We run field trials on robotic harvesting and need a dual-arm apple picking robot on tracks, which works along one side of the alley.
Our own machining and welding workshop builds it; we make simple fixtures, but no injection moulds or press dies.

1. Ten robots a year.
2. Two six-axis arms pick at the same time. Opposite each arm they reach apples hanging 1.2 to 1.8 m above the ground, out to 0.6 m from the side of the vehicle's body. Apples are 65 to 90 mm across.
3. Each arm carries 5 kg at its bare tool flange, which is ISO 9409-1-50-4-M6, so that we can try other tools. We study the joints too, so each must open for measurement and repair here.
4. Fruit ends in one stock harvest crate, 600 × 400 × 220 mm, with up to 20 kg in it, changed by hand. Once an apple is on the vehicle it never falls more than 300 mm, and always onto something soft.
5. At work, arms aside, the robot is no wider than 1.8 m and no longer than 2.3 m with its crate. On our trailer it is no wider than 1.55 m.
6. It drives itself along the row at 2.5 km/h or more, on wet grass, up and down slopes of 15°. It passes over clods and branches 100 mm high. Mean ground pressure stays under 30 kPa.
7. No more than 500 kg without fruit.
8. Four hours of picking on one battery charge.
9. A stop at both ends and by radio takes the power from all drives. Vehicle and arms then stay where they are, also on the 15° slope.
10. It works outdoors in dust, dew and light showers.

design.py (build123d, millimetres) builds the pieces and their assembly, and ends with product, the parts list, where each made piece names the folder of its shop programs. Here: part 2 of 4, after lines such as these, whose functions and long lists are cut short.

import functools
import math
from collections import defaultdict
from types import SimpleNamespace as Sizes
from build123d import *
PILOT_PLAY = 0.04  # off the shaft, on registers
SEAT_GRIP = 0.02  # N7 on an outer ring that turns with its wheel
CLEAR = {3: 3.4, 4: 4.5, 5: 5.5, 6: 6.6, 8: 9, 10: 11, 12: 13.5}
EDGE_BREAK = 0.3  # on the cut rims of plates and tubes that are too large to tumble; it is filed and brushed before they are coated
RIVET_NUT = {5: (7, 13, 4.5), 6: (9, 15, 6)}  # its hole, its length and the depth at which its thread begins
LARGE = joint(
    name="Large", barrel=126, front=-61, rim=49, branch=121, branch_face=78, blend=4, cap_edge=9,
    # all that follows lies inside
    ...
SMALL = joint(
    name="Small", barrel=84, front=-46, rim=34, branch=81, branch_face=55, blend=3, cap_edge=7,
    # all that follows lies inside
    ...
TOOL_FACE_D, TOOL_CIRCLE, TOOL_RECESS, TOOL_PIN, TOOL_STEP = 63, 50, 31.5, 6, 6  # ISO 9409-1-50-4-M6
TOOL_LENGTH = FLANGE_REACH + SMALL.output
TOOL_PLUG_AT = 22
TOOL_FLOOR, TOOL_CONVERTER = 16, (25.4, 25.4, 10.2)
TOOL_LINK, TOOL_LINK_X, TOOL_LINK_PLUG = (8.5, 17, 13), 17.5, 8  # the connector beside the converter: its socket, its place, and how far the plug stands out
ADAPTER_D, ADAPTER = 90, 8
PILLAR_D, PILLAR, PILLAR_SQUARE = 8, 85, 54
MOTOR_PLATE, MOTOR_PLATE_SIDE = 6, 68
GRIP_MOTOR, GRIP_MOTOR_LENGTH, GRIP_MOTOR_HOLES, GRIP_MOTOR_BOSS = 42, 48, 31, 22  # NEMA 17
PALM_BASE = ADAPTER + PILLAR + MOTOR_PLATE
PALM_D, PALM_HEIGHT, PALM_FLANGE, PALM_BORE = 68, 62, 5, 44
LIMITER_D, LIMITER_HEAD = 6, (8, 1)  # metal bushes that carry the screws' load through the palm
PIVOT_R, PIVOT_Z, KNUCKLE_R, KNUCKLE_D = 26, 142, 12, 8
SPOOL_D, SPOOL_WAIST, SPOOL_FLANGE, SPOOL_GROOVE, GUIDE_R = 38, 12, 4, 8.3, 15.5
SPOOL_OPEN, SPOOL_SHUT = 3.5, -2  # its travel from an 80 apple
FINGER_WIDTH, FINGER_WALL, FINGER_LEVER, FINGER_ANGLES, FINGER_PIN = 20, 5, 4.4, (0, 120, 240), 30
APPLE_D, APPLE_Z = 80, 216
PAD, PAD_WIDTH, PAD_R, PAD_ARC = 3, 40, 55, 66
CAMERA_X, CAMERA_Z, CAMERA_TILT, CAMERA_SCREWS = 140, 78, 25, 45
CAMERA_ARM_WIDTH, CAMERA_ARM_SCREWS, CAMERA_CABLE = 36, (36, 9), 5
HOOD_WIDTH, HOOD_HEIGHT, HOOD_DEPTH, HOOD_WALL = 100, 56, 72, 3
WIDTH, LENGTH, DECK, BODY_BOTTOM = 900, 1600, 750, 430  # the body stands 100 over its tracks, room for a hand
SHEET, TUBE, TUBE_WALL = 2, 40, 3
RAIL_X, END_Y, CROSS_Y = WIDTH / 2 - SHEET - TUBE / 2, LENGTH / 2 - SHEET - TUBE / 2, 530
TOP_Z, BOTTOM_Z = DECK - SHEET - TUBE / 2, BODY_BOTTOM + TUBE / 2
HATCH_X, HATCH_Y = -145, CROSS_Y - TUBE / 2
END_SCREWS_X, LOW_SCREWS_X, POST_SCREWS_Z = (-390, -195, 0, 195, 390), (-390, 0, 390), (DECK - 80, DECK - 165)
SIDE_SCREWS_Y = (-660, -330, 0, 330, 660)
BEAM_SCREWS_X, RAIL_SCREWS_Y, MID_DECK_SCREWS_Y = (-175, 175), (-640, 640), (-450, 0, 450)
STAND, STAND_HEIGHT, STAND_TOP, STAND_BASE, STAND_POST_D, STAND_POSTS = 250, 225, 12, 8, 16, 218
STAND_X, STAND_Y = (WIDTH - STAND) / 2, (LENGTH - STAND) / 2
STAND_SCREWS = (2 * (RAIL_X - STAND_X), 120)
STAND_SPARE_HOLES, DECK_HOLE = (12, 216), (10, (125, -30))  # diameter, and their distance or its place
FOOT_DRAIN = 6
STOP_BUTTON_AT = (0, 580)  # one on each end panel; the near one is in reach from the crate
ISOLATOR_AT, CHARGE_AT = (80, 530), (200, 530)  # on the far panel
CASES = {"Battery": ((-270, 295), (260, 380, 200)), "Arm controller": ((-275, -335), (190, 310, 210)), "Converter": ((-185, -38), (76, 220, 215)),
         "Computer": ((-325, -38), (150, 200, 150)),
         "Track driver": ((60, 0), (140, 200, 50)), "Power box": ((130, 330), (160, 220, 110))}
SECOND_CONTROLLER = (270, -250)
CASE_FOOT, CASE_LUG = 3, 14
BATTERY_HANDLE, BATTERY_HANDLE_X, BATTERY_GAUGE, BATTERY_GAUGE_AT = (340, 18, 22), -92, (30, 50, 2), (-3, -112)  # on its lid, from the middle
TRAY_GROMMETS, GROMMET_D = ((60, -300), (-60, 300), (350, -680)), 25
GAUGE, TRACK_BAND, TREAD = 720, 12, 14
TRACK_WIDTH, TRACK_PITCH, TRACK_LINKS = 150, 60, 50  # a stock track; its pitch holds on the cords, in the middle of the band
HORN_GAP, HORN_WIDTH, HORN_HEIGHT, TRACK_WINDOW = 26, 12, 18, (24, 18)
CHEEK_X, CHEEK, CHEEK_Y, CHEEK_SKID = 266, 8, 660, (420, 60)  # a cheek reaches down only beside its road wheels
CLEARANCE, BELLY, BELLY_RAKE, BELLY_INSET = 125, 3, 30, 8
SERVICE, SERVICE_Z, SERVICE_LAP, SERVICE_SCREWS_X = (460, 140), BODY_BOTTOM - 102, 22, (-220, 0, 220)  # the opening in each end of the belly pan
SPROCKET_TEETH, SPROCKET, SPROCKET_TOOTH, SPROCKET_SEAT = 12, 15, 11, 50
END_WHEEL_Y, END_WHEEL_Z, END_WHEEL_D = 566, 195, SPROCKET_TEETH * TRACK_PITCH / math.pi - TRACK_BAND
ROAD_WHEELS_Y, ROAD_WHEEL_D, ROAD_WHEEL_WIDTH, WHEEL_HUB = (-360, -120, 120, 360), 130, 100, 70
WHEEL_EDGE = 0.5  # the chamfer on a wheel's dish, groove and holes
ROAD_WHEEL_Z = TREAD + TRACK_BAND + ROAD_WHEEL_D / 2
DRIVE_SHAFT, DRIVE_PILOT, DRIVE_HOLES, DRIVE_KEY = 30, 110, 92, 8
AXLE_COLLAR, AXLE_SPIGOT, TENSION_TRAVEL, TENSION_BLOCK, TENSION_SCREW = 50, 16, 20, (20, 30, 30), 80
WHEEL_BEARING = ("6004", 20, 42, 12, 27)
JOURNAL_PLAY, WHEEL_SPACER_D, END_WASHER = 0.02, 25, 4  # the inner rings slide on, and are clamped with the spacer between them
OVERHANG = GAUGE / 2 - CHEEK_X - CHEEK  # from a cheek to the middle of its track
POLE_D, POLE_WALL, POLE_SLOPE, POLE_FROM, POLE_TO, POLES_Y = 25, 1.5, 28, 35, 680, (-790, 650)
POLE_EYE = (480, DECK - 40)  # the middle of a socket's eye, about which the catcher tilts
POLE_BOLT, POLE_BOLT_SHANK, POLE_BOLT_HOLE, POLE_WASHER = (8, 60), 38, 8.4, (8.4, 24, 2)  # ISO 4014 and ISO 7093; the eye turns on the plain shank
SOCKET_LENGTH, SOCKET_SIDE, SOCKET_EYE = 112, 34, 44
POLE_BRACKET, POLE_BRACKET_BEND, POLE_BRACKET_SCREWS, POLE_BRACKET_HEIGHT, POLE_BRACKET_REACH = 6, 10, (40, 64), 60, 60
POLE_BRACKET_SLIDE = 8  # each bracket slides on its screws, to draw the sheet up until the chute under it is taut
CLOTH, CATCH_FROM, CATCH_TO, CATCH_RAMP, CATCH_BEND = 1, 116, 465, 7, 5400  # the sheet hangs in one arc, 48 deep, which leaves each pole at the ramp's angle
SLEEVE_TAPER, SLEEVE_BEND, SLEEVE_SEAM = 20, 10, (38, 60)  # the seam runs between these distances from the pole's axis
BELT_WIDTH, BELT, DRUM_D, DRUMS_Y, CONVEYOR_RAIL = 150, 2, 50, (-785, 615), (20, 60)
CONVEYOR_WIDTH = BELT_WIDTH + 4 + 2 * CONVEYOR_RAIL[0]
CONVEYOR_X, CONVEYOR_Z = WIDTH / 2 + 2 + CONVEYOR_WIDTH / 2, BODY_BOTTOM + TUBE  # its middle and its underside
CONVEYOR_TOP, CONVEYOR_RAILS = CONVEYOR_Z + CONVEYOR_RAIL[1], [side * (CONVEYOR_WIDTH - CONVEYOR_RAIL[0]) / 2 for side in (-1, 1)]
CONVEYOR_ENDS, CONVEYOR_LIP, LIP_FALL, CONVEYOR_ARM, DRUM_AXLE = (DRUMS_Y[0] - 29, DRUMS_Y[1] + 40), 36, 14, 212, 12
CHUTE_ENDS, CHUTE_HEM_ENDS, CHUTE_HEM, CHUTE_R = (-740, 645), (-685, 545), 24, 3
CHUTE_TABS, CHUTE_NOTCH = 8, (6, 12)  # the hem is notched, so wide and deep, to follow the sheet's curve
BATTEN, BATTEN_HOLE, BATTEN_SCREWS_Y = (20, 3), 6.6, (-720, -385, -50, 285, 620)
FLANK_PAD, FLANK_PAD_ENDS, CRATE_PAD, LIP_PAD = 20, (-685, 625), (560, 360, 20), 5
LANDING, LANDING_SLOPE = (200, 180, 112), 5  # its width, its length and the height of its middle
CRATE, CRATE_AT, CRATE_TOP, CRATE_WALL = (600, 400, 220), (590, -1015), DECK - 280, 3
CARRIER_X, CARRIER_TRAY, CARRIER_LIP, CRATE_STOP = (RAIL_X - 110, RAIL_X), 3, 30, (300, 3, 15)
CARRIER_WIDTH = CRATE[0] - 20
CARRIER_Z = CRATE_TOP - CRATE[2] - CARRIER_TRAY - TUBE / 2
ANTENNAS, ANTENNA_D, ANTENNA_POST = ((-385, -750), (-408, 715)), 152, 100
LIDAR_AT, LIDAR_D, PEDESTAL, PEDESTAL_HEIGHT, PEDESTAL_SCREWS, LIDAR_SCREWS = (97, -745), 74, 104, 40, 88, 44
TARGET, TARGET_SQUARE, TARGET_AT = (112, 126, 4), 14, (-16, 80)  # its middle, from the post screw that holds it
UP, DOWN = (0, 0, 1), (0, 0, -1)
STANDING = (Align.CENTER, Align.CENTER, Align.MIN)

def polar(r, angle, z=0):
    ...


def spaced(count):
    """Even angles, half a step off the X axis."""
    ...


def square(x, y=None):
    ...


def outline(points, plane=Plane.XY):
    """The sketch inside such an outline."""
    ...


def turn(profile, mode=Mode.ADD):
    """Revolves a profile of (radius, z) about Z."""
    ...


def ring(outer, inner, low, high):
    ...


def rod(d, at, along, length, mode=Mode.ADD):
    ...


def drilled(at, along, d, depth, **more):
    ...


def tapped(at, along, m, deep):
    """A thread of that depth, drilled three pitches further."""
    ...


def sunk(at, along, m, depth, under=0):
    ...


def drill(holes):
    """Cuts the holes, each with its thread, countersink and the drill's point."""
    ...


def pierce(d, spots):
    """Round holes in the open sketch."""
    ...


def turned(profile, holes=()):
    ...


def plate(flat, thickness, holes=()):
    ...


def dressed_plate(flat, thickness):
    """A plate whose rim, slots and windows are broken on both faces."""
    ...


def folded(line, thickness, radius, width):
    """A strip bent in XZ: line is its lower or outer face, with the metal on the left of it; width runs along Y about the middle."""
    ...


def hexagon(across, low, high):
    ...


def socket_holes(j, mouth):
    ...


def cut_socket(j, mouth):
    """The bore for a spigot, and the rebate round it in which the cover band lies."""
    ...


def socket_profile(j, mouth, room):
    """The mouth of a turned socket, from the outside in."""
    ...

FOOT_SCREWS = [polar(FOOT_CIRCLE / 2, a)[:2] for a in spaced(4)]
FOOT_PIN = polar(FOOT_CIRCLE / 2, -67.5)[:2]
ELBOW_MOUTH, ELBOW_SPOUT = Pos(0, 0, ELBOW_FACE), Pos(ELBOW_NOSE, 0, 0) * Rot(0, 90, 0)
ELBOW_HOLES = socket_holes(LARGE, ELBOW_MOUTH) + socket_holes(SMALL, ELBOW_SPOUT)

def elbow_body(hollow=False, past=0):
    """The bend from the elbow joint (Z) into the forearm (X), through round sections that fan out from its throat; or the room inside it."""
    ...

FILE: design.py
def make_elbow():
    with BuildPart() as elbow:
        add(elbow_body())
        add(elbow_body(True, 1), mode=Mode.SUBTRACT)
        cut_socket(LARGE, ELBOW_MOUTH)
        cut_socket(SMALL, ELBOW_SPOUT)
        drill(ELBOW_HOLES)
    return elbow.part


TOOL_PROFILE = [(TOOL_RECESS / 2, 0, 0.5), (TOOL_FACE_D / 2, 0, 0.5), (TOOL_FACE_D / 2, TOOL_STEP), (SMALL.neck / 2, TOOL_STEP, -4), *socket_profile(SMALL, TOOL_LENGTH, SMALL.pocket),
                (SMALL.pocket / 2, TOOL_FLOOR), (10, TOOL_FLOOR), (10, 6), (TOOL_RECESS / 2, 6)]
TOOL_SCREWS = [polar(TOOL_CIRCLE / 2, a)[:2] for a in spaced(4)]
TOOL_HOLES = [*(tapped((*at, 0), UP, 6, 10) for at in TOOL_SCREWS), drilled((-TOOL_CIRCLE / 2, 0, 0), UP, 5.8, 9, ream=TOOL_PIN),
              drilled((-SMALL.neck / 2, 0, TOOL_PLUG_AT), (1, 0, 0), 7, 14, tap=8, pitch=1, tap_depth=11), *socket_holes(SMALL, Pos(0, 0, TOOL_LENGTH))]


def make_tool_flange():
    return turned(TOOL_PROFILE, TOOL_HOLES)


def make_tool_converter():
    with BuildPart() as converter:
        Box(*TOOL_CONVERTER, align=STANDING)
        fillet(converter.edges().filter_by(Axis.Z), 1)
    return converter.part


def make_tool_lead_socket():
    """Its mouth faces -Y."""
    width, length, height = TOOL_LINK
    with BuildPart() as socket:
        Box(width, length, height, align=(Align.CENTER, Align.MIN, Align.CENTER))
        Box(width - 2, length, height - 2, mode=Mode.SUBTRACT)
    return socket.part


def make_tool_lead_plug():
    width, length, height = TOOL_LINK
    with BuildPart() as plug:
        Box(width, TOOL_LINK_PLUG, height, align=(Align.CENTER, Align.MAX, Align.CENTER))
        Box(width - 2.1, length - 1, height - 2.1)
        with Locations((width / 2 + 1, 0, 0)):
            Box(2, TOOL_LINK_PLUG + 4, 4)  # its latch
    return plug.part


def make_tie(tube):
    """A cable tie round a link and the camera's cable, which lies on +X."""
    r, cable_r = tube / 2, CAMERA_CABLE / 2 + 0.3
    with BuildPart() as tie:
        with BuildSketch():
            for more, mode in ((1.2, Mode.ADD), (0, Mode.SUBTRACT)):
                angle, far = math.degrees(math.acos((r - cable_r) / (r + cable_r))), Vector(r + cable_r, 0)
                on_tube, on_cable = ([centre + Vector(polar(size + more, a)) for a in angles] for centre, size, angles in ((Vector(), r, (angle, 180, -angle)), (far, cable_r, (-angle, 0, angle))))
                with BuildLine():
                    ThreePointArc(*on_tube)
                    ThreePointArc(*on_cable)
                    Line(on_tube[2], on_cable[0])
                    Line(on_cable[2], on_tube[0])
                make_face(mode=mode)
            with Locations((-r - 3.1, 0)):
                Rectangle(5, 8)
        extrude(amount=2.4, both=True)
    return tie.part


def make_tool_socket():
    return turned([(0, -7), (4, -7), (4, 0), (5.5, 0), (5.5, 3), (4.5, 3), (4.5, 14, 1), (0, 14)])


# ================================================================ gripper
ADAPTER_PROFILE = [(10, -4, 0.5), ((TOOL_RECESS - PILOT_PLAY) / 2, -4, 0.5), ((TOOL_RECESS - PILOT_PLAY) / 2, 0), (ADAPTER_D / 2, 0, 0.5), (ADAPTER_D / 2, ADAPTER, 0.5), (10, ADAPTER, 0.5)]
CAMERA_ARM_SPOTS = [(CAMERA_ARM_SCREWS[0], side * CAMERA_ARM_SCREWS[1]) for side in (1, -1)]
ADAPTER_HOLES = [*(drilled((*at, 0), UP, CLEAR[6], ADAPTER + 0.2) for at in TOOL_SCREWS), drilled((-TOOL_CIRCLE / 2, 0, 0), UP, 5.8, ADAPTER + 2, ream=TOOL_PIN - 0.03),
                 *(sunk((*at, 0), UP, 4, ADAPTER + 0.2) for at in square(PILLAR_SQUARE) + CAMERA_ARM_SPOTS)]


def make_gripper_adapter():
    return turned(ADAPTER_PROFILE, ADAPTER_HOLES)


def make_flange_pin():
    """Its shank is pressed into the adapter. Its head bears on two lands across X, so that it only clocks what the spigot centres."""
    r = (TOOL_PIN - PILOT_PLAY) / 2
    with BuildPart() as pin:
        turn([(0, -7), (r, -7, 0.6), (r, 0), (0, 0)])
        extrude(outline([(2.4, 0), (0, 4.6), (-2.4, 0), (0, -4.6)]), 7, dir=DOWN, mode=Mode.INTERSECT)
        turn([(0, 0), (TOOL_PIN / 2, 0), (TOOL_PIN / 2, 7, 0.6), (0, 7)])
    return pin.part


def post_holes(length, m, deep):
    return [tapped((0, 0, 0), UP, m, deep), tapped((0, 0, length), DOWN, m, deep)]


def post_profile(d, length):
    return [(0, 0), (d / 2, 0, 0.4), (d / 2, length, 0.4), (0, length)]


PILLAR_HOLES = post_holes(PILLAR, 4, 11)


def make_gripper_pillar():
    return turned(post_profile(PILLAR_D, PILLAR), PILLAR_HOLES)


GUIDE_AT = polar(GUIDE_R, 180)[:2]
MOTOR_PLATE_HOLES = [*(drilled((*at, MOTOR_PLATE), DOWN, CLEAR[4], MOTOR_PLATE + 0.2) for at in square(PILLAR_SQUARE)),
                     *(sunk((*at, MOTOR_PLATE), DOWN, 3, MOTOR_PLATE + 0.2) for at in square(GRIP_MOTOR_HOLES)), drilled((*GUIDE_AT, MOTOR_PLATE), DOWN, 3.8, MOTOR_PLATE + 2, ream=3.97)]


def motor_plate_flat():
    with BuildSketch() as flat:
        RectangleRounded(MOTOR_PLATE_SIDE, MOTOR_PLATE_SIDE, (MOTOR_PLATE_SIDE - PILLAR_SQUARE) / 2)
        pierce(GRIP_MOTOR_BOSS + 0.3, [(0, 0)])
    return flat.sketch


def make_motor_plate():
    return plate(motor_plate_flat(), MOTOR_PLATE, MOTOR_PLATE_HOLES)


GRIP_MOTOR_THREADS = [tapped((*at, 0), DOWN, 3, 5) for at in square(GRIP_MOTOR_HOLES)]
GRIP_SCREW_LENGTH = PIVOT_Z + 10 - ADAPTER - PILLAR


def make_gripper_motor():
    with BuildPart() as motor:
        extrude(outline([(*at, 4) for at in square(GRIP_MOTOR)]), GRIP_MOTOR_LENGTH, dir=DOWN)
        rod(GRIP_MOTOR_BOSS, (0, 0, 0), UP, 2)
        rod(6.1, (0, 0, 2), DOWN, 34, Mode.SUBTRACT)
        turn(ring(22.4, 0, -28.2, -7.8), Mode.SUBTRACT)
        drill(GRIP_MOTOR_THREADS)
    return motor.part


def make_gripper_screw():
    return turned([(0, -31), (3, -31), (3, -28), (11, -28), (11, -8), (3, -8), (3, GRIP_SCREW_LENGTH, 0.6), (0, GRIP_SCREW_LENGTH)])


SPOOL_HALF = SPOOL_GROOVE / 2 + SPOOL_FLANGE
SPOOL_PROFILE = [(0, -SPOOL_HALF), (SPOOL_D / 2, -SPOOL_HALF, 0.4), (SPOOL_D / 2, SPOOL_HALF, 0.4), (0, SPOOL_HALF)]
SPOOL_HOLES = [tapped((0, 0, SPOOL_HALF), DOWN, 6, 2 * SPOOL_HALF + 2), drilled((*GUIDE_AT, SPOOL_HALF), DOWN, 4.2, 2 * SPOOL_HALF + 0.2)]


def make_finger_spool():
    with BuildPart() as spool:
        turn(SPOOL_PROFILE)
        turn(ring(SPOOL_D + 2, SPOOL_WAIST, -SPOOL_GROOVE / 2, SPOOL_GROOVE / 2), Mode.SUBTRACT)
        drill(SPOOL_HOLES)
    return spool.part


PALM_PIN_HOLES = [drilled(Vector(PIVOT_R, -FINGER_PIN / 2, PIVOT_Z - PALM_BASE).rotate(Axis.Z, a), polar(1, a + 90), 3.8, FINGER_PIN + 2, ream=3.97) for a in FINGER_ANGLES]


def make_palm():
    """The spool runs between the roof of its bore and the tube that stands on the motor's boss."""
    roof = PIVOT_Z + SPOOL_HALF + SPOOL_OPEN - PALM_BASE
    with BuildPart() as palm:
        with BuildSketch():
            RectangleRounded(MOTOR_PLATE_SIDE, MOTOR_PLATE_SIDE, (MOTOR_PLATE_SIDE - PILLAR_SQUARE) / 2)
            pierce(LIMITER_D, square(PILLAR_SQUARE))
        extrude(amount=PALM_FLANGE)
        turn([(0, 0), (PALM_D / 2, 0), (PALM_D / 2, PALM_HEIGHT, 5), (0, PALM_HEIGHT)])
        turn([(0, 0), (PALM_BORE / 2, 0), (PALM_BORE / 2, roof - 12), (SPOOL_D / 2 + 0.5, roof - 9), (SPOOL_D / 2 + 0.5, roof), (0, roof)], Mode.SUBTRACT)
        for angle in FINGER_ANGLES:
            with Locations(Rot(0, 0, angle) * Pos(PALM_D / 2, 0, PIVOT_Z - PALM_BASE - 10)):
                Box(PALM_D - 2 * KNUCKLE_R - 6, FINGER_WIDTH + 0.6, PALM_HEIGHT, align=STANDING, mode=Mode.SUBTRACT)
            with Locations(*(Rot(0, 0, angle) * Pos(PIVOT_R + 5, side * (FINGER_PIN / 2 + 8), PIVOT_Z - PALM_BASE - 6) for side in (1, -1))):
                Box(16, 16, PALM_HEIGHT, align=STANDING, mode=Mode.SUBTRACT)
        drill(PALM_PIN_HOLES)
    return palm.part


def make_compression_limiter():
    head, high = LIMITER_HEAD[0] / 2, PALM_FLANGE + LIMITER_HEAD[1]
    return turned([(CLEAR[4] / 2, 0), (LIMITER_D / 2, 0, 0.3), (LIMITER_D / 2, PALM_FLANGE), (head, PALM_FLANGE), (head, high), (CLEAR[4] / 2, high)])


STOP_TUBE = (16, 2, PIVOT_Z - SPOOL_HALF + SPOOL_SHUT - (ADAPTER + PILLAR + 2))


def make_stop_tube():
    return turned(ring(STOP_TUBE[0], STOP_TUBE[0] - 2 * STOP_TUBE[1], 0, STOP_TUBE[2]))


PAD_CENTRE = (APPLE_D / 2 - PAD_R, APPLE_Z)


def pad_point(r, angle):
    return tuple(c + v for c, v in zip(PAD_CENTRE, polar(r, angle)))


def make_finger():
    """In XY, as it is printed: X from the gripper's axis and Y along it."""
    inner, outer, half = PAD_R + PAD, PAD_R + PAD + FINGER_WALL, PAD_ARC / 2
    with BuildPart() as finger:
        with BuildSketch():
            with BuildLine():
                ThreePointArc(pad_point(inner, -half), pad_point(inner, 0), pad_point(inner, half))
                ThreePointArc(pad_point(inner, half), pad_point((inner + outer - 2) / 2, half + 1.4), pad_point(outer - 2, half))
                ThreePointArc(pad_point(outer - 2, half), pad_point(outer, 0), pad_point(outer + 1, -half))
                Polyline(pad_point(outer + 1, -half), (PIVOT_R + 4, PIVOT_Z), (PIVOT_R - 3, PIVOT_Z), pad_point(inner, -half))
            make_face()
            with Locations((PIVOT_R, PIVOT_Z)):
                Circle(5)
            with Locations((KNUCKLE_R, PIVOT_Z)):
                Circle(KNUCKLE_D / 2)
                Rectangle(PIVOT_R - KNUCKLE_R, FINGER_LEVER, align=(Align.MIN, Align.CENTER))
            add(outline([(PIVOT_R - x, PIVOT_Z + y / 2) for x, y in ((6.3, FINGER_LEVER), (6.3, -FINGER_LEVER), (2, -9), (2, 9))]))  # the lever's root
            pierce(4.3, [(PIVOT_R, PIVOT_Z)])
        extrude(amount=FINGER_WIDTH / 2, both=True)
    return finger.part


def make_finger_pad():
    half = PAD_ARC / 2
    with BuildPart() as pad:
        with BuildSketch():
            with BuildLine():
                for r in (PAD_R, PAD_R + PAD):
                    ThreePointArc(pad_point(r, -half), pad_point(r, 0), pad_point(r, half))
                for end in (-half, half):
                    Line(pad_point(PAD_R, end), pad_point(PAD_R + PAD, end))
            make_face()
        extrude(amount=PAD_WIDTH / 2, both=True)
    return pad.part


CAMERA_FRAME = Pos(CAMERA_X, 0, CAMERA_Z) * Rot(0, -CAMERA_TILT, 0)  # the back of the hood; Z is the line of sight
HOOD_SPOTS = [(-12, 0), (12, 0)]
CAMERA_SPOTS = [(0, side * CAMERA_SCREWS / 2) for side in (1, -1)]


def make_camera_arm():
    seat = lambda x, z: ((CAMERA_FRAME * Pos(x, 0, z)).position.X, (CAMERA_FRAME * Pos(x, 0, z)).position.Z)
    foot, half = CAMERA_ARM_SCREWS[0], HOOD_HEIGHT / 2
    with BuildPart() as arm:
        extrude(outline([(foot - 8, ADAPTER), (foot + 12, ADAPTER, -6), (*seat(half, -12), -4), (*seat(half, 0), -3), (*seat(-half, 0), -1), (foot + 34, 50, -20), (foot - 8, ADAPTER + 26, -6)], Plane.XZ), CAMERA_ARM_WIDTH / 2, both=True)
        for at in CAMERA_ARM_SPOTS:
            rod(5, (*at, ADAPTER), UP, 10, Mode.SUBTRACT)
        for at in HOOD_SPOTS:
            rod(5, (CAMERA_FRAME * Pos(*at)).position, -Plane(CAMERA_FRAME).z_dir, 9, Mode.SUBTRACT)
    return arm.part


def make_camera_hood():
    half = HOOD_HEIGHT / 2
    with BuildPart() as hood:
        extrude(outline([(-half, 0), (half, 0), (half, HOOD_DEPTH), (half - 6, HOOD_DEPTH), (-half, 14)], Plane.XZ), HOOD_WIDTH / 2, both=True)
        with Locations((-HOOD_WALL, 0, HOOD_WALL + 1)):
            Box(HOOD_HEIGHT, HOOD_WIDTH - 2 * HOOD_WALL, HOOD_DEPTH, align=STANDING, mode=Mode.SUBTRACT)
        drill([*(sunk((*at, HOOD_WALL + 1), DOWN, 4, HOOD_WALL + 1) for at in HOOD_SPOTS), *(drilled((*at, 0), UP, CLEAR[3], HOOD_WALL + 1) for at in CAMERA_SPOTS)])
    return hood.part


CAMERA_THREADS = [tapped((*at, 0), UP, 3, 5) for at in CAMERA_SPOTS]


def make_depth_camera():
    with BuildPart() as camera:
        with BuildSketch():
            SlotOverall(90, 25, rotation=90)
        extrude(amount=25)
        for y in (-32, -17, 10, 33):
            rod(9, (0, y, 25), DOWN, 1, Mode.SUBTRACT)
        drill(CAMERA_THREADS)
    return camera.part


# ================================================================ frame, panels and stands
RAIL_LENGTH, BEAM_LENGTH, POST_LENGTH = LENGTH - 2 * SHEET, 2 * RAIL_X - TUBE, TOP_Z - BOTTOM_Z - TUBE
STRINGER_LENGTH, STRINGER_Y = END_Y - CROSS_Y - TUBE, (END_Y + CROSS_Y) / 2
HANGER_LENGTH, CARRIER_LENGTH = BODY_BOTTOM - CARRIER_Z - TUBE / 2, -CRATE_AT[1] + CRATE[1] / 2 - END_Y + TUBE / 2
CONVEYOR_ARM_X = RAIL_X + TUBE / 2 + CONVEYOR_ARM / 2
BRACKET_SCREWS_Y = [y + SOCKET_SIDE / 2 + step for y in POLES_Y for step in POLE_BRACKET_SCREWS]
STAND_SCREWS_Y = [side * STAND_Y + end * STAND_SCREWS[1] / 2 for side in (-1, 1) for end in (-1, 1)]


def nut_holes(side, spots, m=5):
    """Holes for rivet nuts in a tube that lies along X: in its top, or in its flank toward -Y."""
    at, way = ((0, TUBE / 2), DOWN) if side == "top" else ((-TUBE / 2, 0), (0, 1, 0))
    return [drilled((x, *at), way, RIVET_NUT[m][0], TUBE_WALL + 1) for x in spots]


def bolt_holes(x):
    """For an M6 screw in a tube's top, which goes in through the bottom."""
    return [drilled((x, 0, TUBE / 2), DOWN, 7.5, TUBE_WALL + 1), drilled((x, 0, -TUBE / 2), UP, 13, TUBE_WALL + 1)]


# each tube of the frame: its length and its holes
FRAME_TUBES = {
    "Side rail": (RAIL_LENGTH, nut_holes("flank", SIDE_SCREWS_Y) + nut_holes("top", RAIL_SCREWS_Y)),
    "Arm rail": (RAIL_LENGTH, nut_holes("flank", SIDE_SCREWS_Y) + nut_holes("top", MID_DECK_SCREWS_Y) + nut_holes("flank", BRACKET_SCREWS_Y, 6) + nut_holes("top", STAND_SCREWS_Y, 6)),
    "Top end beam": (BEAM_LENGTH, nut_holes("flank", END_SCREWS_X) + nut_holes("top", BEAM_SCREWS_X)),
    "Bottom end beam": (BEAM_LENGTH, nut_holes("flank", LOW_SCREWS_X)),
    "Cross beam": (BEAM_LENGTH, nut_holes("top", BEAM_SCREWS_X)),
    "Floor beam": (BEAM_LENGTH, []),
    "Corner post": (POST_LENGTH, nut_holes("flank", [z - (TOP_Z + BOTTOM_Z) / 2 for z in POST_SCREWS_Z])),
    "Stand stringer": (STRINGER_LENGTH, nut_holes("top", [y - STRINGER_Y for y in STAND_SCREWS_Y[2:]], 6)),
    "Hatch stringer": (2 * HATCH_Y, nut_holes("top", MID_DECK_SCREWS_Y)),
    "Crate hanger": (HANGER_LENGTH, [drilled((15 - HANGER_LENGTH / 2, -TUBE / 2, 0), (0, 1, 0), 4.2, TUBE_WALL + 1)]),  # a vent for welding
    "Crate arm": (CARRIER_LENGTH, []),
    "Conveyor arm": (CONVEYOR_ARM, [h for x in CONVEYOR_RAILS for h in bolt_holes(CONVEYOR_X + x - CONVEYOR_ARM_X)])}


def make_frame_tube(name):
    length, holes = FRAME_TUBES[name]
    with BuildPart() as tube:
        with BuildSketch(Plane.YZ):
            RectangleRounded(TUBE, TUBE, TUBE_WALL + 1)
            RectangleRounded(TUBE - 2 * TUBE_WALL, TUBE - 2 * TUBE_WALL, 1, mode=Mode.SUBTRACT)
        extrude(amount=length / 2, both=True)
        if name in ("Crate arm", "Conveyor arm"):  # their ends stand free
            chamfer(tube.faces().filter_by(Plane.YZ).edges(), EDGE_BREAK)
        if holes:
            drill(holes)
    return tube.part


def panel(u0, u1, v0, v1, *holes):
    """A rectangle with round holes, given as (diameter, spots)."""
    with BuildSketch() as flat:
        with Locations(((u0 + u1) / 2, (v0 + v1) / 2)):
            RectangleRounded(u1 - u0, v1 - v0, 2)
        for d, spots in holes:
            pierce(d, spots)
    return flat.sketch


def case_spots(name, at=(0, 0)):
    width, length, _ = CASES[name][1]
    return [(at[0] + x, at[1] + y) for x, y in square(width - 24, length + CASE_LUG)]


CASE_PLACES = [*((name, at) for name, (at, _) in CASES.items()), ("Arm controller", SECOND_CONTROLLER)]
END_SPOTS = [*((x, TOP_Z) for x in END_SCREWS_X), *((x, BOTTOM_Z) for x in LOW_SCREWS_X), *((side * RAIL_X, z) for side in (-1, 1) for z in POST_SCREWS_Z)]
SIDE_SPOTS = [(y, z) for y in SIDE_SCREWS_Y for z in (TOP_Z, BOTTOM_Z)]
MID_DECK_SPOTS = [(x, y) for x in (HATCH_X + TUBE / 2, RAIL_X) for y in MID_DECK_SCREWS_Y]
TRAY_SPOTS = [*((x, side * CROSS_Y) for x in BEAM_SCREWS_X for side in (-1, 1)), *((side * RAIL_X, y) for y in RAIL_SCREWS_Y for side in (-1, 1))]
PEDESTAL_SPOTS = [(LIDAR_AT[0] + side * PEDESTAL_SCREWS / 2, LIDAR_AT[1]) for side in (-1, 1)]


def deck_spots(side):
    return [*((x, side * y) for x in BEAM_SCREWS_X for y in (END_Y, CROSS_Y)), (-RAIL_X, side * RAIL_SCREWS_Y[1])]


SERVICE_SPOTS = [(x, side * (SERVICE[1] + SERVICE_LAP) / 2) for x in SERVICE_SCREWS_X for side in (-1, 1)]
# the rivet nuts that panels carry themselves
PANEL_NUTS = {"Near deck": PEDESTAL_SPOTS, "Equipment tray": [spot for name, at in CASE_PLACES for spot in case_spots(name, at)]}


def panel_flat(name):
    low, high, screw = BODY_BOTTOM, DECK - SHEET, CLEAR[5] + 0.5
    end, side = (-WIDTH / 2, WIDTH / 2, low, high, (screw, END_SPOTS)), (-RAIL_LENGTH / 2, RAIL_LENGTH / 2, low, high, (screw, SIDE_SPOTS))
    deck = lambda y: (-WIDTH / 2, WIDTH / 2, *sorted((y * HATCH_Y, y * LENGTH / 2)), (screw, deck_spots(y)), (CLEAR[6] + 0.4, [(STAND_X + u, y * STAND_Y + v) for u, v in square(*STAND_SCREWS)]))
    sizes = {"Near panel": (*end, (22.3, [STOP_BUTTON_AT])), "Far panel": (*end, (22.3, [STOP_BUTTON_AT, ISOLATOR_AT, CHARGE_AT])),
             "Aisle panel": side, "Tree panel": (*side, (CLEAR[6] + 0.4, [(y, TOP_Z) for y in BRACKET_SCREWS_Y])),
             "Near deck": deck(-1), "Far deck": deck(1), "Middle deck": (HATCH_X, WIDTH / 2, 0.5 - HATCH_Y, HATCH_Y - 0.5, (screw, MID_DECK_SPOTS), (DECK_HOLE[0], [DECK_HOLE[1]])),
             "Service panel": (*(sign * (size / 2 + SERVICE_LAP) for size in SERVICE for sign in (-1, 1)), (screw, SERVICE_SPOTS)),
             "Equipment tray": (2 - RAIL_X - TUBE / 2, RAIL_X + TUBE / 2 - 2, 6 + TUBE / 2 - END_Y, END_Y - TUBE / 2 - 6, (screw, TRAY_SPOTS), (GROMMET_D, TRAY_GROMMETS))}[name]
    with BuildSketch() as flat:
        add(panel(*sizes, *([(RIVET_NUT[5][0], PANEL_NUTS[name])] if name in PANEL_NUTS else [])))
        if name == "Tree panel":  # notches for the conveyor's arms and their welds
            with Locations((-CROSS_Y, low), (CROSS_Y, low)):
                RectangleRounded(TUBE + 14, 2 * TUBE + 14, 4, mode=Mode.SUBTRACT)
    return flat.sketch


def make_panel(name):
    return dressed_plate(panel_flat(name), SHEET)


STAND_POST = STAND_HEIGHT - STAND_TOP - STAND_BASE
STAND_BASE_HOLES = [sunk((*at, 0), UP, 8, STAND_BASE + 0.2, 0.2) for at in square(STAND_POSTS)] + [drilled((*at, 0), UP, CLEAR[6], STAND_BASE + 0.2) for at in square(*STAND_SCREWS)]
FOOT_TURN = 20  # the plug points a little toward the trees
STAND_TOP_HOLES = [*(tapped((Rot(0, 0, FOOT_TURN) * Pos(*at, STAND_TOP)).position, DOWN, 8, STAND_TOP + 3) for at in FOOT_SCREWS),
                   drilled((Rot(0, 0, FOOT_TURN) * Pos(*FOOT_PIN, STAND_TOP)).position, DOWN, 5.8, STAND_TOP + 2, ream=5.97),
                   *(drilled((*at, STAND_TOP), DOWN, CLEAR[8], STAND_TOP + 0.2) for at in square(STAND_POSTS)),
                   *(drilled((side * STAND_SPARE_HOLES[1] / 2, 0, STAND_TOP), DOWN, STAND_SPARE_HOLES[0], STAND_TOP + 0.2) for side in (-1, 1)), drilled((0, 0, STAND_TOP), DOWN, FOOT_DRAIN, STAND_TOP + 0.2)]


def stand_flat():
    return panel(-STAND / 2, STAND / 2, -STAND / 2, STAND / 2)


def make_stand_base():
    return plate(stand_flat(), STAND_BASE, STAND_BASE_HOLES)


def make_stand_top():
    return plate(stand_flat(), STAND_TOP, STAND_TOP_HOLES)


STAND_POST_HOLES = post_holes(STAND_POST, 8, 18)


def make_stand_post():
    return turned(post_profile(STAND_POST_D, STAND_POST), STAND_POST_HOLES)


def target_flat():  # its dark squares are windows
    """A calibration plate, with a lug for a post's screw."""
    (left, right), (near, far) = ((middle - size / 2, middle + size / 2) for middle, size in zip(TARGET_AT, TARGET))
    with BuildSketch() as flat:
        add(outline([(right, far, -3), (left, far, -3), (left, near, -3), (TARGET_AT[0], near, -3), (TARGET_AT[0], -13, -6), (right, -13, -6)]))
        with Locations(TARGET_AT):
            with Locations(*((i * TARGET_SQUARE, (k + 0.5) * TARGET_SQUARE) for i in range(-3, 4) for k in range(-4, 4) if (i + k) % 2)):
                Rectangle(TARGET_SQUARE - 2, TARGET_SQUARE - 2, mode=Mode.SUBTRACT)
        pierce(CLEAR[8], [(0, 0)])
    return flat.sketch


def make_calibration_plate():
    return plate(target_flat(), TARGET[2])


# ================================================================ running gear: X along the vehicle, Y up, Z outward
IDLER_AT, SPROCKET_AT = (END_WHEEL_Y, END_WHEEL_Z), (-END_WHEEL_Y, END_WHEEL_Z)
ROAD_SPOTS = [(y, ROAD_WHEEL_Z) for y in ROAD_WHEELS_Y]


def cheek_flat():
    with BuildSketch() as flat:
        half = [(*CHEEK_SKID, -60), (CHEEK_Y, CLEARANCE, -20), (CHEEK_Y, BODY_BOTTOM, -6)]
        add(outline([(-u, *rest) for u, *rest in half[::-1]] + half))
        pierce(AXLE_SPIGOT + 0.3, ROAD_SPOTS)
        pierce(DRIVE_PILOT + 0.3, [SPROCKET_AT])
        pierce(CLEAR[8], [(SPROCKET_AT[0] + x, SPROCKET_AT[1] + y) for x, y in square(DRIVE_HOLES)])
        with Locations(IDLER_AT):
            SlotCenterToCenter(2 * TENSION_TRAVEL, AXLE_SPIGOT + 0.3, mode=Mode.SUBTRACT)
    return flat.sketch


def make_cheek():
    return dressed_plate(cheek_flat(), CHEEK)


BELLY_LINE = [(BELLY_INSET - CHEEK_Y, BODY_BOTTOM - 4), (BELLY_INSET - CHEEK_Y, CLEARANCE + BELLY_RAKE), (BELLY_INSET + BELLY_RAKE - CHEEK_Y, CLEARANCE)]
BELLY_LINE += [(-u, v) for u, v in BELLY_LINE[::-1]]
DRAIN, BELLY_DRAINS = 10, [(-480, 0), (480, 0)]


def service_opening():
    """The way to a gearmotor and to the bolt of the other side's idler, with the holes for its panel's rivet nuts."""
    with BuildSketch() as flat:
        RectangleRounded(*SERVICE, 8)
        with Locations(*SERVICE_SPOTS):
            Circle(RIVET_NUT[5][0] / 2)
    return flat.sketch


def make_belly_pan():
    with BuildPart() as pan:
        folded(BELLY_LINE, BELLY, BELLY + 1, 2 * CHEEK_X)
        extrude(Pos(0, 0, SERVICE_Z) * Plane.YZ.from_local_coords(service_opening()), CHEEK_Y, both=True, mode=Mode.SUBTRACT)
        for at in BELLY_DRAINS:
            rod(DRAIN, (*at, CLEARANCE), UP, BELLY, Mode.SUBTRACT)
    return pan.part


AXLE_SHOULDER, AXLE_END = OVERHANG - WHEEL_HUB / 2, OVERHANG + WHEEL_HUB / 2 - 0.5  # it ends short of the outer bearing, so that the washer clamps

AXLE_JOURNAL = (WHEEL_BEARING[1] - JOURNAL_PLAY) / 2
AXLE_PROFILE = [(0, 1 - CHEEK), (AXLE_SPIGOT / 2, 1 - CHEEK, 0.5), (AXLE_SPIGOT / 2, 0), (AXLE_COLLAR / 2, 0, 0.5), (AXLE_COLLAR / 2, 30), (13, 38), (13, AXLE_SHOULDER),
                (AXLE_JOURNAL, AXLE_SHOULDER), (AXLE_JOURNAL, AXLE_END, 0.8), (0, AXLE_END)]
AXLE_HOLES = [tapped((0, 0, 1 - CHEEK), UP, 12, 30), tapped((0, 0, AXLE_END), DOWN, 8, 19)]
WHEEL_SPACER_PROFILE = [(r, z, 0.5) for r, z in ring(WHEEL_SPACER_D, WHEEL_BEARING[1] + 0.2, WHEEL_BEARING[3] - WHEEL_HUB / 2, WHEEL_HUB / 2 - WHEEL_BEARING[3])]


def make_wheel_spacer():
    return turned(WHEEL_SPACER_PROFILE)


def make_stub_axle():
    return turned(AXLE_PROFILE, AXLE_HOLES)


def wheel_profile(side):
    """A wheel on two bearings, from the line of one of its sides."""
    _, _, outside, width, _ = WHEEL_BEARING
    half = [(outside / 2 - 1.5, WHEEL_HUB / 2 - width), ((outside - SEAT_GRIP) / 2, WHEEL_HUB / 2 - width), ((outside - SEAT_GRIP) / 2, WHEEL_HUB / 2, 0.5), *side]
    return [(r, -z, *edge) for r, z, *edge in half] + half[::-1]


ROAD_WHEEL_PROFILE = wheel_profile([(ROAD_WHEEL_D / 2 - 12, WHEEL_HUB / 2, -2), (ROAD_WHEEL_D / 2 - 9, ROAD_WHEEL_WIDTH / 2, WHEEL_EDGE), (ROAD_WHEEL_D / 2, ROAD_WHEEL_WIDTH / 2, 2)])
ROAD_WHEEL_GROOVE = (ROAD_WHEEL_D - 2 * HORN_HEIGHT - 6, HORN_GAP / 2 + HORN_WIDTH + 2)  # its root, and half its width
IDLER_PROFILE = wheel_profile([(30, WHEEL_HUB / 2, 1), (30, HORN_GAP / 2 - 2, -6), (END_WHEEL_D / 2, HORN_GAP / 2 - 2, 2)])
IDLER_HOLES = [drilled(polar(68, a, side * (HORN_GAP / 2 - 2)), (0, 0, -side), 25, depth, countersink=25 + 2 * WHEEL_EDGE) for side, depth in ((1, HORN_GAP - 3.8), (-1, 2)) for a in spaced(8)]


def make_road_wheel():
    with BuildPart() as wheel:
        turn(ROAD_WHEEL_PROFILE)
        root, half = ROAD_WHEEL_GROOVE
        flank = [(root / 2, half), (ROAD_WHEEL_D / 2 - WHEEL_EDGE, half), (ROAD_WHEEL_D / 2 + 1, half + WHEEL_EDGE + 1)]
        turn([*flank, *((r, -z) for r, z in flank[::-1])], Mode.SUBTRACT)
    return wheel.part


def make_idler():
    return turned(IDLER_PROFILE, IDLER_HOLES)


def sprocket_flat():
    root, tip = END_WHEEL_D / 2, END_WHEEL_D / 2 + SPROCKET_TOOTH
    with BuildSketch() as flat:
        Circle(root)
        with PolarLocations(0, SPROCKET_TEETH, 180 / SPROCKET_TEETH):
            add(outline([(root - 2, -10), (tip, -4, -2), (tip, 4, -2), (root - 2, 10)]))
        pierce(SPROCKET_SEAT + 0.3, [(0, 0)])
        pierce(42, [polar(70, a)[:2] for a in spaced(SPROCKET_TEETH // 2)])
    return flat.sketch


def make_sprocket():
    return plate(sprocket_flat(), SPROCKET)


HUB_FROM, HUB_TO = 40, CHEEK + OVERHANG + SPROCKET / 2 + 8  # from the gearmotor's flange
HUB_SHOULDER = CHEEK + OVERHANG - SPROCKET / 2
HUB_PROFILE = [(DRIVE_SHAFT / 2, HUB_FROM, 1), (29, HUB_FROM, 1), (29, HUB_SHOULDER), (SPROCKET_SEAT / 2, HUB_SHOULDER), (SPROCKET_SEAT / 2, HUB_TO, 1), (DRIVE_SHAFT / 2, HUB_TO, 0.5)]
KEYWAY_TO = DRIVE_SHAFT / 2 + 3.3  # DIN 6885


def make_sprocket_hub():
    with BuildPart() as hub:
        turn(HUB_PROFILE)
        Box(KEYWAY_TO, DRIVE_KEY, HUB_TO, align=(Align.MIN, Align.CENTER, Align.MIN), mode=Mode.SUBTRACT)
    return hub.part


GEARMOTOR_THREADS = [tapped((*at, 0), DOWN, 8, 16) for at in square(DRIVE_HOLES)]
GEARMOTOR_SHAFT_THREADS = [tapped((0, 0, HUB_TO - 2), DOWN, 8, 19)]


def make_gearmotor():
    with BuildPart() as unit:
        extrude(outline([(*at, -10) for at in square(120)]), 22, dir=DOWN)
        turn([(0, -120), (57, -120, 3), (57, -22), (DRIVE_PILOT / 2, 0), (DRIVE_PILOT / 2, 4, 0.5), (0, 4)])
        extrude(outline([(*at, 8) for at in square(80)], Plane.XY.offset(-120)), 150, dir=DOWN)
        rod(70, (0, 0, -270), DOWN, 25)
        with Locations((0, 46, -230)):
            Box(30, 14, 44)
        rod(40.2, (0, 0, 4), DOWN, 64.2, Mode.SUBTRACT)
        turn(ring(60.2, 0, -50.1, -19.9), Mode.SUBTRACT)
        drill(GEARMOTOR_THREADS)
    return unit.part


def make_gearmotor_shaft():
    shaft_r = (DRIVE_SHAFT - PILOT_PLAY) / 2
    with BuildPart() as shaft:
        turn([(0, -60), (20, -60), (20, -50), (30, -50), (30, -20), (20, -20), (20, HUB_FROM), (shaft_r, HUB_FROM), (shaft_r, HUB_TO - 2, 1), (0, HUB_TO - 2)])
        with Locations((DRIVE_SHAFT / 2 - 0.5, 0, HUB_FROM + 34)):
            Box(7, DRIVE_KEY - PILOT_PLAY, 56)  # its key
        drill(GEARMOTOR_SHAFT_THREADS)
    return shaft.part


TENSION_HOLES = [tapped((-TENSION_BLOCK[0] / 2, 0, TENSION_BLOCK[2] / 2), (1, 0, 0), 10, TENSION_BLOCK[0] + 3)]


def make_tension_block():
    with BuildPart() as block:
        Box(*TENSION_BLOCK, align=STANDING)
        drill(TENSION_HOLES)
    return block.part


def track_outline(grow):
    """The line round sprocket, road wheels and idler, that far outside the track's inner face."""
    wheels = [(Vector(*SPROCKET_AT), END_WHEEL_D / 2), (Vector(*ROAD_SPOTS[0]), ROAD_WHEEL_D / 2), (Vector(*ROAD_SPOTS[-1]), ROAD_WHEEL_D / 2), (Vector(*IDLER_AT), END_WHEEL_D / 2)]
    outward = [(b - a).normalized().rotate(Axis.Z, -math.degrees(math.acos((r - s) / (b - a).length))) for (a, r), (b, s) in zip(wheels, wheels[1:] + wheels[:1])]
    edges = []
    for k, (centre, r) in enumerate(wheels):
        came, goes, (after, s) = outward[k - 1], outward[k], wheels[(k + 1) % 4]
        edges += [Edge.make_three_point_arc(*(centre + n * (r + grow) for n in (came, (came + goes).normalized(), goes))), Edge.make_line(centre + goes * (r + grow), after + goes * (s + grow))]
    return edges


def make_track():
    """A rubber track: at each link a tread bar and two guide horns, and between the links the windows that the sprocket's teeth drive in."""
    cord = track_outline(TRACK_BAND / 2)
    pitch, frames = sum(e.length for e in cord) / TRACK_LINKS, []
    for k in range(2 * TRACK_LINKS):
        run = k * pitch / 2
        for edge in cord:
            if run < edge.length:
                frames.append(Location(Plane(edge @ (run / edge.length), x_dir=edge % (run / edge.length), z_dir=UP)) * Pos(0, TRACK_BAND / 2, 0))
                break
            run -= edge.length
    with BuildPart() as track:
        extrude(Face(Wire(track_outline(TRACK_BAND)), [Wire(track_outline(0))]), TRACK_WIDTH / 2, both=True)
        bar = Solid.extrude(Face(Wire.make_polygon([(-13, 2 - TRACK_BAND), (-8, -TRACK_BAND - TREAD), (8, -TRACK_BAND - TREAD), (13, 2 - TRACK_BAND)])), (0, 0, TRACK_WIDTH - 2))
        horn = Solid.extrude(Face(Wire.make_polygon([(-10, -2), (10, -2), (5, HORN_HEIGHT), (-5, HORN_HEIGHT)])), (0, 0, HORN_WIDTH))
        add([piece.moved(link * Pos(0, 0, z)) for link in frames[::2] for piece, z in ((bar, 1 - TRACK_WIDTH / 2), (horn, HORN_GAP / 2), (horn, -HORN_GAP / 2 - HORN_WIDTH))])
        with Locations(*(between * Pos(0, -TRACK_BAND / 2, 0) for between in frames[1::2])):
            Box(TRACK_WINDOW[0], TRACK_BAND + 4, TRACK_WINDOW[1], mode=Mode.SUBTRACT)
        split(bisect_by=Plane.XZ, keep=Keep.BOTTOM)  # the bars under the end road wheels are pressed flat on the ground
    return track.part


# ================================================================ catcher and crate
BRACKET_Z = DECK - SHEET - POLE_BRACKET_HEIGHT / 2
BRACKET_PIVOT = (POLE_EYE[0] - WIDTH / 2, BRACKET_Z - POLE_EYE[1])
BRACKET_LINE = [(0, POLE_BRACKET_SCREWS[1] + 15), (0, 0), (POLE_BRACKET_REACH, 0)]
BRACKET_HOLES = [drilled((*BRACKET_PIVOT, 0), UP, POLE_BOLT_HOLE, POLE_BRACKET + 0.2)]


def bracket_slot():
    with BuildSketch() as slot:
        SlotCenterToCenter(POLE_BRACKET_SLIDE, CLEAR[6])
    return slot.sketch


def make_pole_bracket():
    with BuildPart() as bracket:
        folded(BRACKET_LINE, POLE_BRACKET, POLE_BRACKET_BEND, POLE_BRACKET_HEIGHT)
        drill(BRACKET_HOLES)
        for z in POLE_BRACKET_SCREWS:
            extrude(Pos(0, BRACKET_Z - TOP_Z, z) * Rot(0, 90, 0) * bracket_slot(), POLE_BRACKET, dir=(1, 0, 0), mode=Mode.SUBTRACT)
    return bracket.part


SOCKET_HOLES = [drilled((0, -SOCKET_SIDE / 2, 0), (0, 1, 0), POLE_BOLT_HOLE, SOCKET_SIDE)]


def make_pole_socket():
    with BuildPart() as socket:
        with BuildSketch(Plane.XZ):
            Circle(SOCKET_EYE / 2)
            Rectangle(SOCKET_LENGTH, SOCKET_SIDE, align=(Align.MIN, Align.CENTER))
        extrude(amount=SOCKET_SIDE / 2, both=True)
        rod(POLE_D + 0.3, (POLE_FROM, 0, 0), (1, 0, 0), SOCKET_LENGTH, Mode.SUBTRACT)
        drill(SOCKET_HOLES)
    return socket.part


def make_pole():
    return turned(ring(POLE_D, POLE_D - 2 * POLE_WALL, POLE_FROM, POLE_TO))


def make_pole_cap():
    grip = POLE_D / 2 - 0.3
    return turned([(grip, -18), (18, -18, -4), (18, 12, -14), (0, 12), (0, 0), (grip, 0)])


SLEEVE_R = POLE_D / 2 + 0.1
POLE_SPAN = POLES_Y[1] - POLES_Y[0]


def strip(*sizes):
    with BuildPart() as piece:
        folded(*sizes)
    return piece.part


def sleeve_corner(r, v):
    """Where a face of the sleeve, at r round the pole, comes down to its tail at v."""
    return (r - v * math.cos(math.radians(SLEEVE_TAPER))) / math.sin(math.radians(SLEEVE_TAPER)), v


def make_sleeve():
    """A strip folded round a pole, whose two tails are sewn through with the sheet between them. Z runs up the pole and X toward the sheet."""
    with BuildPart() as sleeve:
        with BuildSketch(Plane.XY.offset(CATCH_FROM)):
            with BuildLine():
                for out in (0, CLOTH):
                    r, v = SLEEVE_R + out, CLOTH / 2 + out
                    FilletPolyline((SLEEVE_SEAM[1], v), sleeve_corner(r, v), polar(r, 90 - SLEEVE_TAPER), radius=SLEEVE_BEND + CLOTH - out)
                Line((SLEEVE_SEAM[1], CLOTH / 2), (SLEEVE_SEAM[1], 1.5 * CLOTH))
                mirror(about=Plane.XZ)
                for r in (SLEEVE_R, SLEEVE_R + CLOTH):
                    CenterArc((0, 0), r, 90 - SLEEVE_TAPER, 180 + 2 * SLEEVE_TAPER)
            make_face()
        extrude(amount=CATCH_TO - CATCH_FROM, dir=UP)
    return sleeve.part


CATCH_END = Vector(SLEEVE_SEAM[0], -CLOTH / 2).rotate(Axis.Z, -CATCH_RAMP)
CATCH_APEX = CATCH_END.Y - (POLE_SPAN / 2 - CATCH_END.X) * math.tan(math.radians(CATCH_RAMP))  # where the lines of its two ends meet
CATCH_LINE = [(CATCH_END.X, CATCH_END.Y), (POLE_SPAN / 2, CATCH_APEX), (POLE_SPAN - CATCH_END.X, CATCH_END.Y)]


def make_catch_sheet():
    """X runs from the near pole to the far one."""
    return strip(CATCH_LINE, CLOTH, CATCH_BEND, CATCH_TO - CATCH_FROM)


BATTEN_X = CONVEYOR_X + CONVEYOR_RAILS[1]
CHUTE_X = BATTEN_X - BATTEN[0] / 2 - CHUTE_R - CLOTH
CHUTE_FOOT = [(CHUTE_X, CONVEYOR_TOP + 20), (CHUTE_X, CONVEYOR_TOP), (BATTEN_X + BATTEN[0] / 2, CONVEYOR_TOP)]
CHUTE_PITCH = (CHUTE_HEM_ENDS[1] - CHUTE_HEM_ENDS[0]) / CHUTE_TABS
CHUTE_TAB = CHUTE_PITCH - CHUTE_NOTCH[0]


def chute_tabs():
    """Each tab of the hem lies against the hanging sheet: gives its frame, at the middle of its fold, and its section."""
    r, slope = CATCH_BEND + CLOTH, math.radians(POLE_SLOPE)
    for k in range(CHUTE_TABS):
        y = CHUTE_HEM_ENDS[0] + (k + 0.5) * CHUTE_PITCH
        along = math.asin((y - sum(POLES_Y) / 2) / r)
        sag = r * math.cos(along) - r / math.cos(math.radians(CATCH_RAMP)) - CATCH_APEX
        lean = math.atan(math.tan(along) / math.cos(slope))
        at = Pos(CHUTE_X, y, POLE_EYE[1] + (CHUTE_X - POLE_EYE[0]) * math.tan(slope) - sag / math.cos(slope)) * Rot(math.degrees(lean), 0, 0)
        yield at, [polar(CHUTE_HEM, math.degrees(math.atan(math.tan(slope) * math.cos(lean))))[:2], (0, 0), (0, -CHUTE_NOTCH[1] - 1)]


def tab_edge(at, up, width=CHUTE_TAB):
    """The y and z of both sides of a tab, that far above its fold."""
    return [tuple((at * Pos(0, side * width / 2, up)).position)[1:] for side in (-1, 1)]


def make_chute():
    """The belt's outer wall, cut to the curve of the sheet that it is sewn under; its foot lies under the batten."""
    roots = [p for at, _ in chute_tabs() for p in tab_edge(at, -CHUTE_NOTCH[1])]
    with BuildPart() as chute:
        extrude(outline([*((y, CHUTE_FOOT[0][1]) for y in CHUTE_ENDS), *roots[::-1]], Plane.YZ.offset(CHUTE_X)), CLOTH, dir=(1, 0, 0))
        add(Pos(0, sum(CHUTE_ENDS) / 2, 0) * strip(CHUTE_FOOT, CLOTH, CHUTE_R, CHUTE_ENDS[1] - CHUTE_ENDS[0]))
        for at, section in chute_tabs():
            add(at * strip(section, CLOTH, CHUTE_R, CHUTE_TAB))
        for y in BATTEN_SCREWS_Y:
            rod(BATTEN_HOLE, (BATTEN_X, y, CONVEYOR_TOP), UP, CLOTH, Mode.SUBTRACT)
    return chute.part


BATTEN_HOLES = [drilled((y, 0, BATTEN[1]), DOWN, BATTEN_HOLE, BATTEN[1] + 0.2) for y in BATTEN_SCREWS_Y]


def make_batten():
    return plate(outline([(y, v * BATTEN[0] / 2) for y, v in zip((*CHUTE_ENDS, *CHUTE_ENDS[::-1]), (-1, -1, 1, 1))]), BATTEN[1], BATTEN_HOLES)


def flank_pad_flat():
    """It covers the tree panel and the deck's edge, where the fruit leaves the sheet; the holes lead to the panel's screws."""
    return panel(*FLANK_PAD_ENDS, CONVEYOR_TOP, DECK, (16, [(y, TOP_Z) for y in SIDE_SCREWS_Y if y < FLANK_PAD_ENDS[1]]))


def make_flank_pad():
    return plate(flank_pad_flat(), FLANK_PAD)


def crate_pad_flat():
    with BuildSketch() as flat:
        RectangleRounded(*CRATE_PAD[:2], 10)
    return flat.sketch


def make_crate_pad():
    return plate(crate_pad_flat(), CRATE_PAD[2])


def make_landing_block():
    """Its top falls toward -Y, the middle of the crate."""
    width, length, height = LANDING
    rise = length / 2 * math.tan(math.radians(LANDING_SLOPE))
    with BuildPart() as block:
        extrude(outline([(-length / 2, 0), (length / 2, 0), (length / 2, height + rise), (-length / 2, height - rise)], Plane.YZ), width / 2, both=True)
    return block.part


def lip_pad_flat():
    """It runs down the lip along -Y, and hangs over its edge."""
    return panel(-CONVEYOR_WIDTH / 2, CONVEYOR_WIDTH / 2, -CONVEYOR_LIP - LIP_PAD, 0)


def make_lip_pad():
    return plate(lip_pad_flat(), LIP_PAD)


DRUM_Z = CONVEYOR_RAIL[1] / 2
LIP_Z = DRUM_Z + 8
CONVEYOR_FEET = [(x, y) for x in CONVEYOR_RAILS for y in (-CROSS_Y, CROSS_Y)]
CONVEYOR_THREADS = [*(tapped((*at, 0), UP, 6, 12) for at in CONVEYOR_FEET), *(tapped((CONVEYOR_RAILS[1], y, CONVEYOR_RAIL[1]), DOWN, 5, 12) for y in BATTEN_SCREWS_Y)]


def make_conveyor_frame():
    """Two rails, the foam-topped bed that the belt slides on, the drums' axles, the tail guard and the lip that reaches over the crate."""
    (near, far), (rail, high), between = CONVEYOR_ENDS, CONVEYOR_RAIL, CONVEYOR_WIDTH - 2 * CONVEYOR_RAIL[0]
    with BuildPart() as frame:
        with Locations(*((x, (near + far) / 2, 0) for x in CONVEYOR_RAILS)):
            Box(rail, far - near, high, align=STANDING)
        with Locations((0, sum(DRUMS_Y) / 2, DRUM_Z)):
            Box(between, DRUMS_Y[1] - DRUMS_Y[0] - DRUM_D - 10, DRUM_D / 2, align=STANDING)
        for y in DRUMS_Y:
            rod(DRUM_AXLE, (-between / 2, y, DRUM_Z), (1, 0, 0), between)
        with Locations((0, far - 3, 0)):
            Box(between, 6, high + APPLE_D, align=STANDING)
        extrude(outline([(near, LIP_Z), (near - CONVEYOR_LIP, LIP_Z - LIP_FALL), (near - CONVEYOR_LIP, LIP_Z - LIP_FALL - 4), (near, LIP_Z - 4)], Plane.YZ), CONVEYOR_WIDTH / 2, both=True)
        drill(CONVEYOR_THREADS)
    return frame.part


def make_conveyor_drum():
    return turned(ring(DRUM_D, DRUM_AXLE + 0.1, -BELT_WIDTH / 2 - 1.5, BELT_WIDTH / 2 + 1.5))


def make_conveyor_belt():
    with BuildPart() as belt:
        with BuildSketch(Plane.YZ):
            with Locations((sum(DRUMS_Y) / 2, DRUM_Z)):
                SlotCenterToCenter(DRUMS_Y[1] - DRUMS_Y[0], DRUM_D + 2 * BELT)
                SlotCenterToCenter(DRUMS_Y[1] - DRUMS_Y[0], DRUM_D, mode=Mode.SUBTRACT)
        extrude(amount=BELT_WIDTH / 2, both=True)
    return belt.part


CARRIER_HALF = CRATE[1] / 2 - 6
CARRIER_LINE = [(-CARRIER_HALF, CARRIER_LIP), (-CARRIER_HALF, 0), (CARRIER_HALF, 0), (CARRIER_HALF, CARRIER_LIP)]


def make_crate_tray():
    with BuildPart() as tray:
        folded(CARRIER_LINE, CARRIER_TRAY, CARRIER_TRAY, CARRIER_WIDTH)
        cut_faces = tray.faces().filter_by(Plane.XZ) + tray.faces().group_by(Axis.Z)[-1]
        chamfer([edge for edge in cut_faces.edges() if edge.length > 1.1 * CARRIER_TRAY], EDGE_BREAK)
    return tray.part


def make_crate_stop():
    with BuildPart() as stop:
        Box(*CRATE_STOP, align=STANDING)
    return stop.part


def make_crate():
    length, width, height = CRATE
    with BuildPart() as crate:
        with BuildSketch():
            RectangleRounded(length - 28, width - 28, 10)
        extrude(amount=height)
        with BuildSketch(Plane.XY.offset(height - 5), Plane.XY.offset(height - 40)):
            RectangleRounded(length, width, 14)
        extrude(amount=5)
        with Locations((0, 0, height - 20)):
            with GridLocations(100, 1, 6, 1):
                Box(4, width, 30)
            with GridLocations(1, 100, 1, 4):
                Box(length, 4, 30)
        with BuildSketch(Plane.XY.offset(CRATE_WALL)):
            RectangleRounded(length - 34, width - 34, 7)
        extrude(amount=height, mode=Mode.SUBTRACT)
        with Locations((0, 0, height - 75), (0, 0, height - 150)):
            with GridLocations(18, 1, 28, 1):
                Box(8, width, 56, mode=Mode.SUBTRACT)
        with Locations((0, 0, height - 62)):
            Box(length, 110, 30, mode=Mode.SUBTRACT)
    return crate.part


# ================================================================ electrical units
def make_case(name):
    """A bought unit in a case with two mounting lugs; the converter and the track driver are ribbed."""
    width, length, height = CASES[name][1]
    with BuildPart() as case:
        with BuildSketch():
            RectangleRounded(width, length + 2 * CASE_LUG, 3)
            pierce(CLEAR[5] + 0.5, case_spots(name))
        extrude(amount=CASE_FOOT)
        extrude(outline([(-width / 2, CASE_FOOT), (width / 2, CASE_FOOT), (width / 2, height, -5), (-width / 2, height, -5)], Plane.XZ), length / 2 - 2, both=True)
        if name in ("Converter", "Track driver"):
            with Locations((0, 0, height)):
                with GridLocations(11, 1, width // 11 - 1, 1):
                    Box(5, length - 30, 12, mode=Mode.SUBTRACT)
    return case.part


def make_battery_handle():
    length, width, height = BATTERY_HANDLE
    half = [(length / 2 - 25, 0), (length / 2, 0), (length / 2 - 20, height, -12)]
    with BuildPart() as handle:
        extrude(outline([(length / 2 - 40, height - 5), *half, *((-u, *rest) for u, *rest in half[::-1]), (40 - length / 2, height - 5)], Plane.YZ), width / 2, both=True)
    return handle.part


def make_battery_gauge():
    width, length, height = BATTERY_GAUGE
    return plate(panel(-width / 2, width / 2, -length / 2, length / 2), height)


def make_grommet():
    r = GROMMET_D / 2
    return turned([(r - 5, -3), (r + 0.8, -3, 1), (r + 0.8, 0), (r, 0), (r, SHEET), (r + 3, SHEET), (r + 3, SHEET + 2.5, 1), (r - 5, SHEET + 2.5)])


def make_stop_button():
    """A 22 mm mushroom button; the panel lies from z = 0 to 2."""
    return turned([(0, -10), (11, -10), (11, SHEET), (15, SHEET), (15, 12), (9, 12), (9, 20), (20, 20), (20, 32, -8), (0, 32)])


def make_stop_contact_block():
    return turned([(0, -42), (16, -42, 2), (16, 0), (11, 0), (11, -12), (0, -12)])


def make_isolator_knob():
    with BuildPart() as knob:
        turn([(0, -10), (11, -10), (11, SHEET), (24, SHEET), (24, 10, -2), (0, 10)])
        extrude(outline([(*at, -3) for at in square(10, 44)], Plane.XY.offset(10)), 16, dir=UP)
    return knob.part


def make_isolator_block():
    return turned([(0, -50), (24, -50, 2), (24, 0), (11, 0), (11, -12), (0, -12)])


def make_charge_socket():
    """With its dust cap on."""
    return turned([(0, -30), (9, -30, 1), (9, -12), (11, -12), (11, SHEET), (15, SHEET), (15, 14, -2), (0, 14)])


def make_charge_socket_nut():
    with BuildPart() as nut:
        hexagon(27, -5, 0)
        rod(22, (0, 0, 0), DOWN, 5, Mode.SUBTRACT)
    return nut.part


def make_antenna_mount():
    """A magnetic foot with a post that ends in a 5/8-11 stud."""
    return turned([(0, 0), (42, 0), (42, 8, -3), (16, 14), (9, 20), (9, ANTENNA_POST), (7.94, ANTENNA_POST), (7.94, ANTENNA_POST + 14, 1), (0, ANTENNA_POST + 14)])


def make_antenna():
    r = ANTENNA_D / 2
    with BuildPart() as antenna:
        with BuildSketch(Plane.XZ):
            with BuildLine():
                Polyline((0, 40), (0, 17), (7.94, 17), (7.94, 0), (18, 0), (24, 8), (r - 4, 14), (r, 17), (r, 20))
                EllipticalCenterArc((0, 20), r, 20, start_angle=0, arc_size=90)
            make_face()
        revolve(axis=Axis.Z)
    return antenna.part


LIDAR_SPOTS = [(-LIDAR_SCREWS / 2, 0), (LIDAR_SCREWS / 2, 0)]
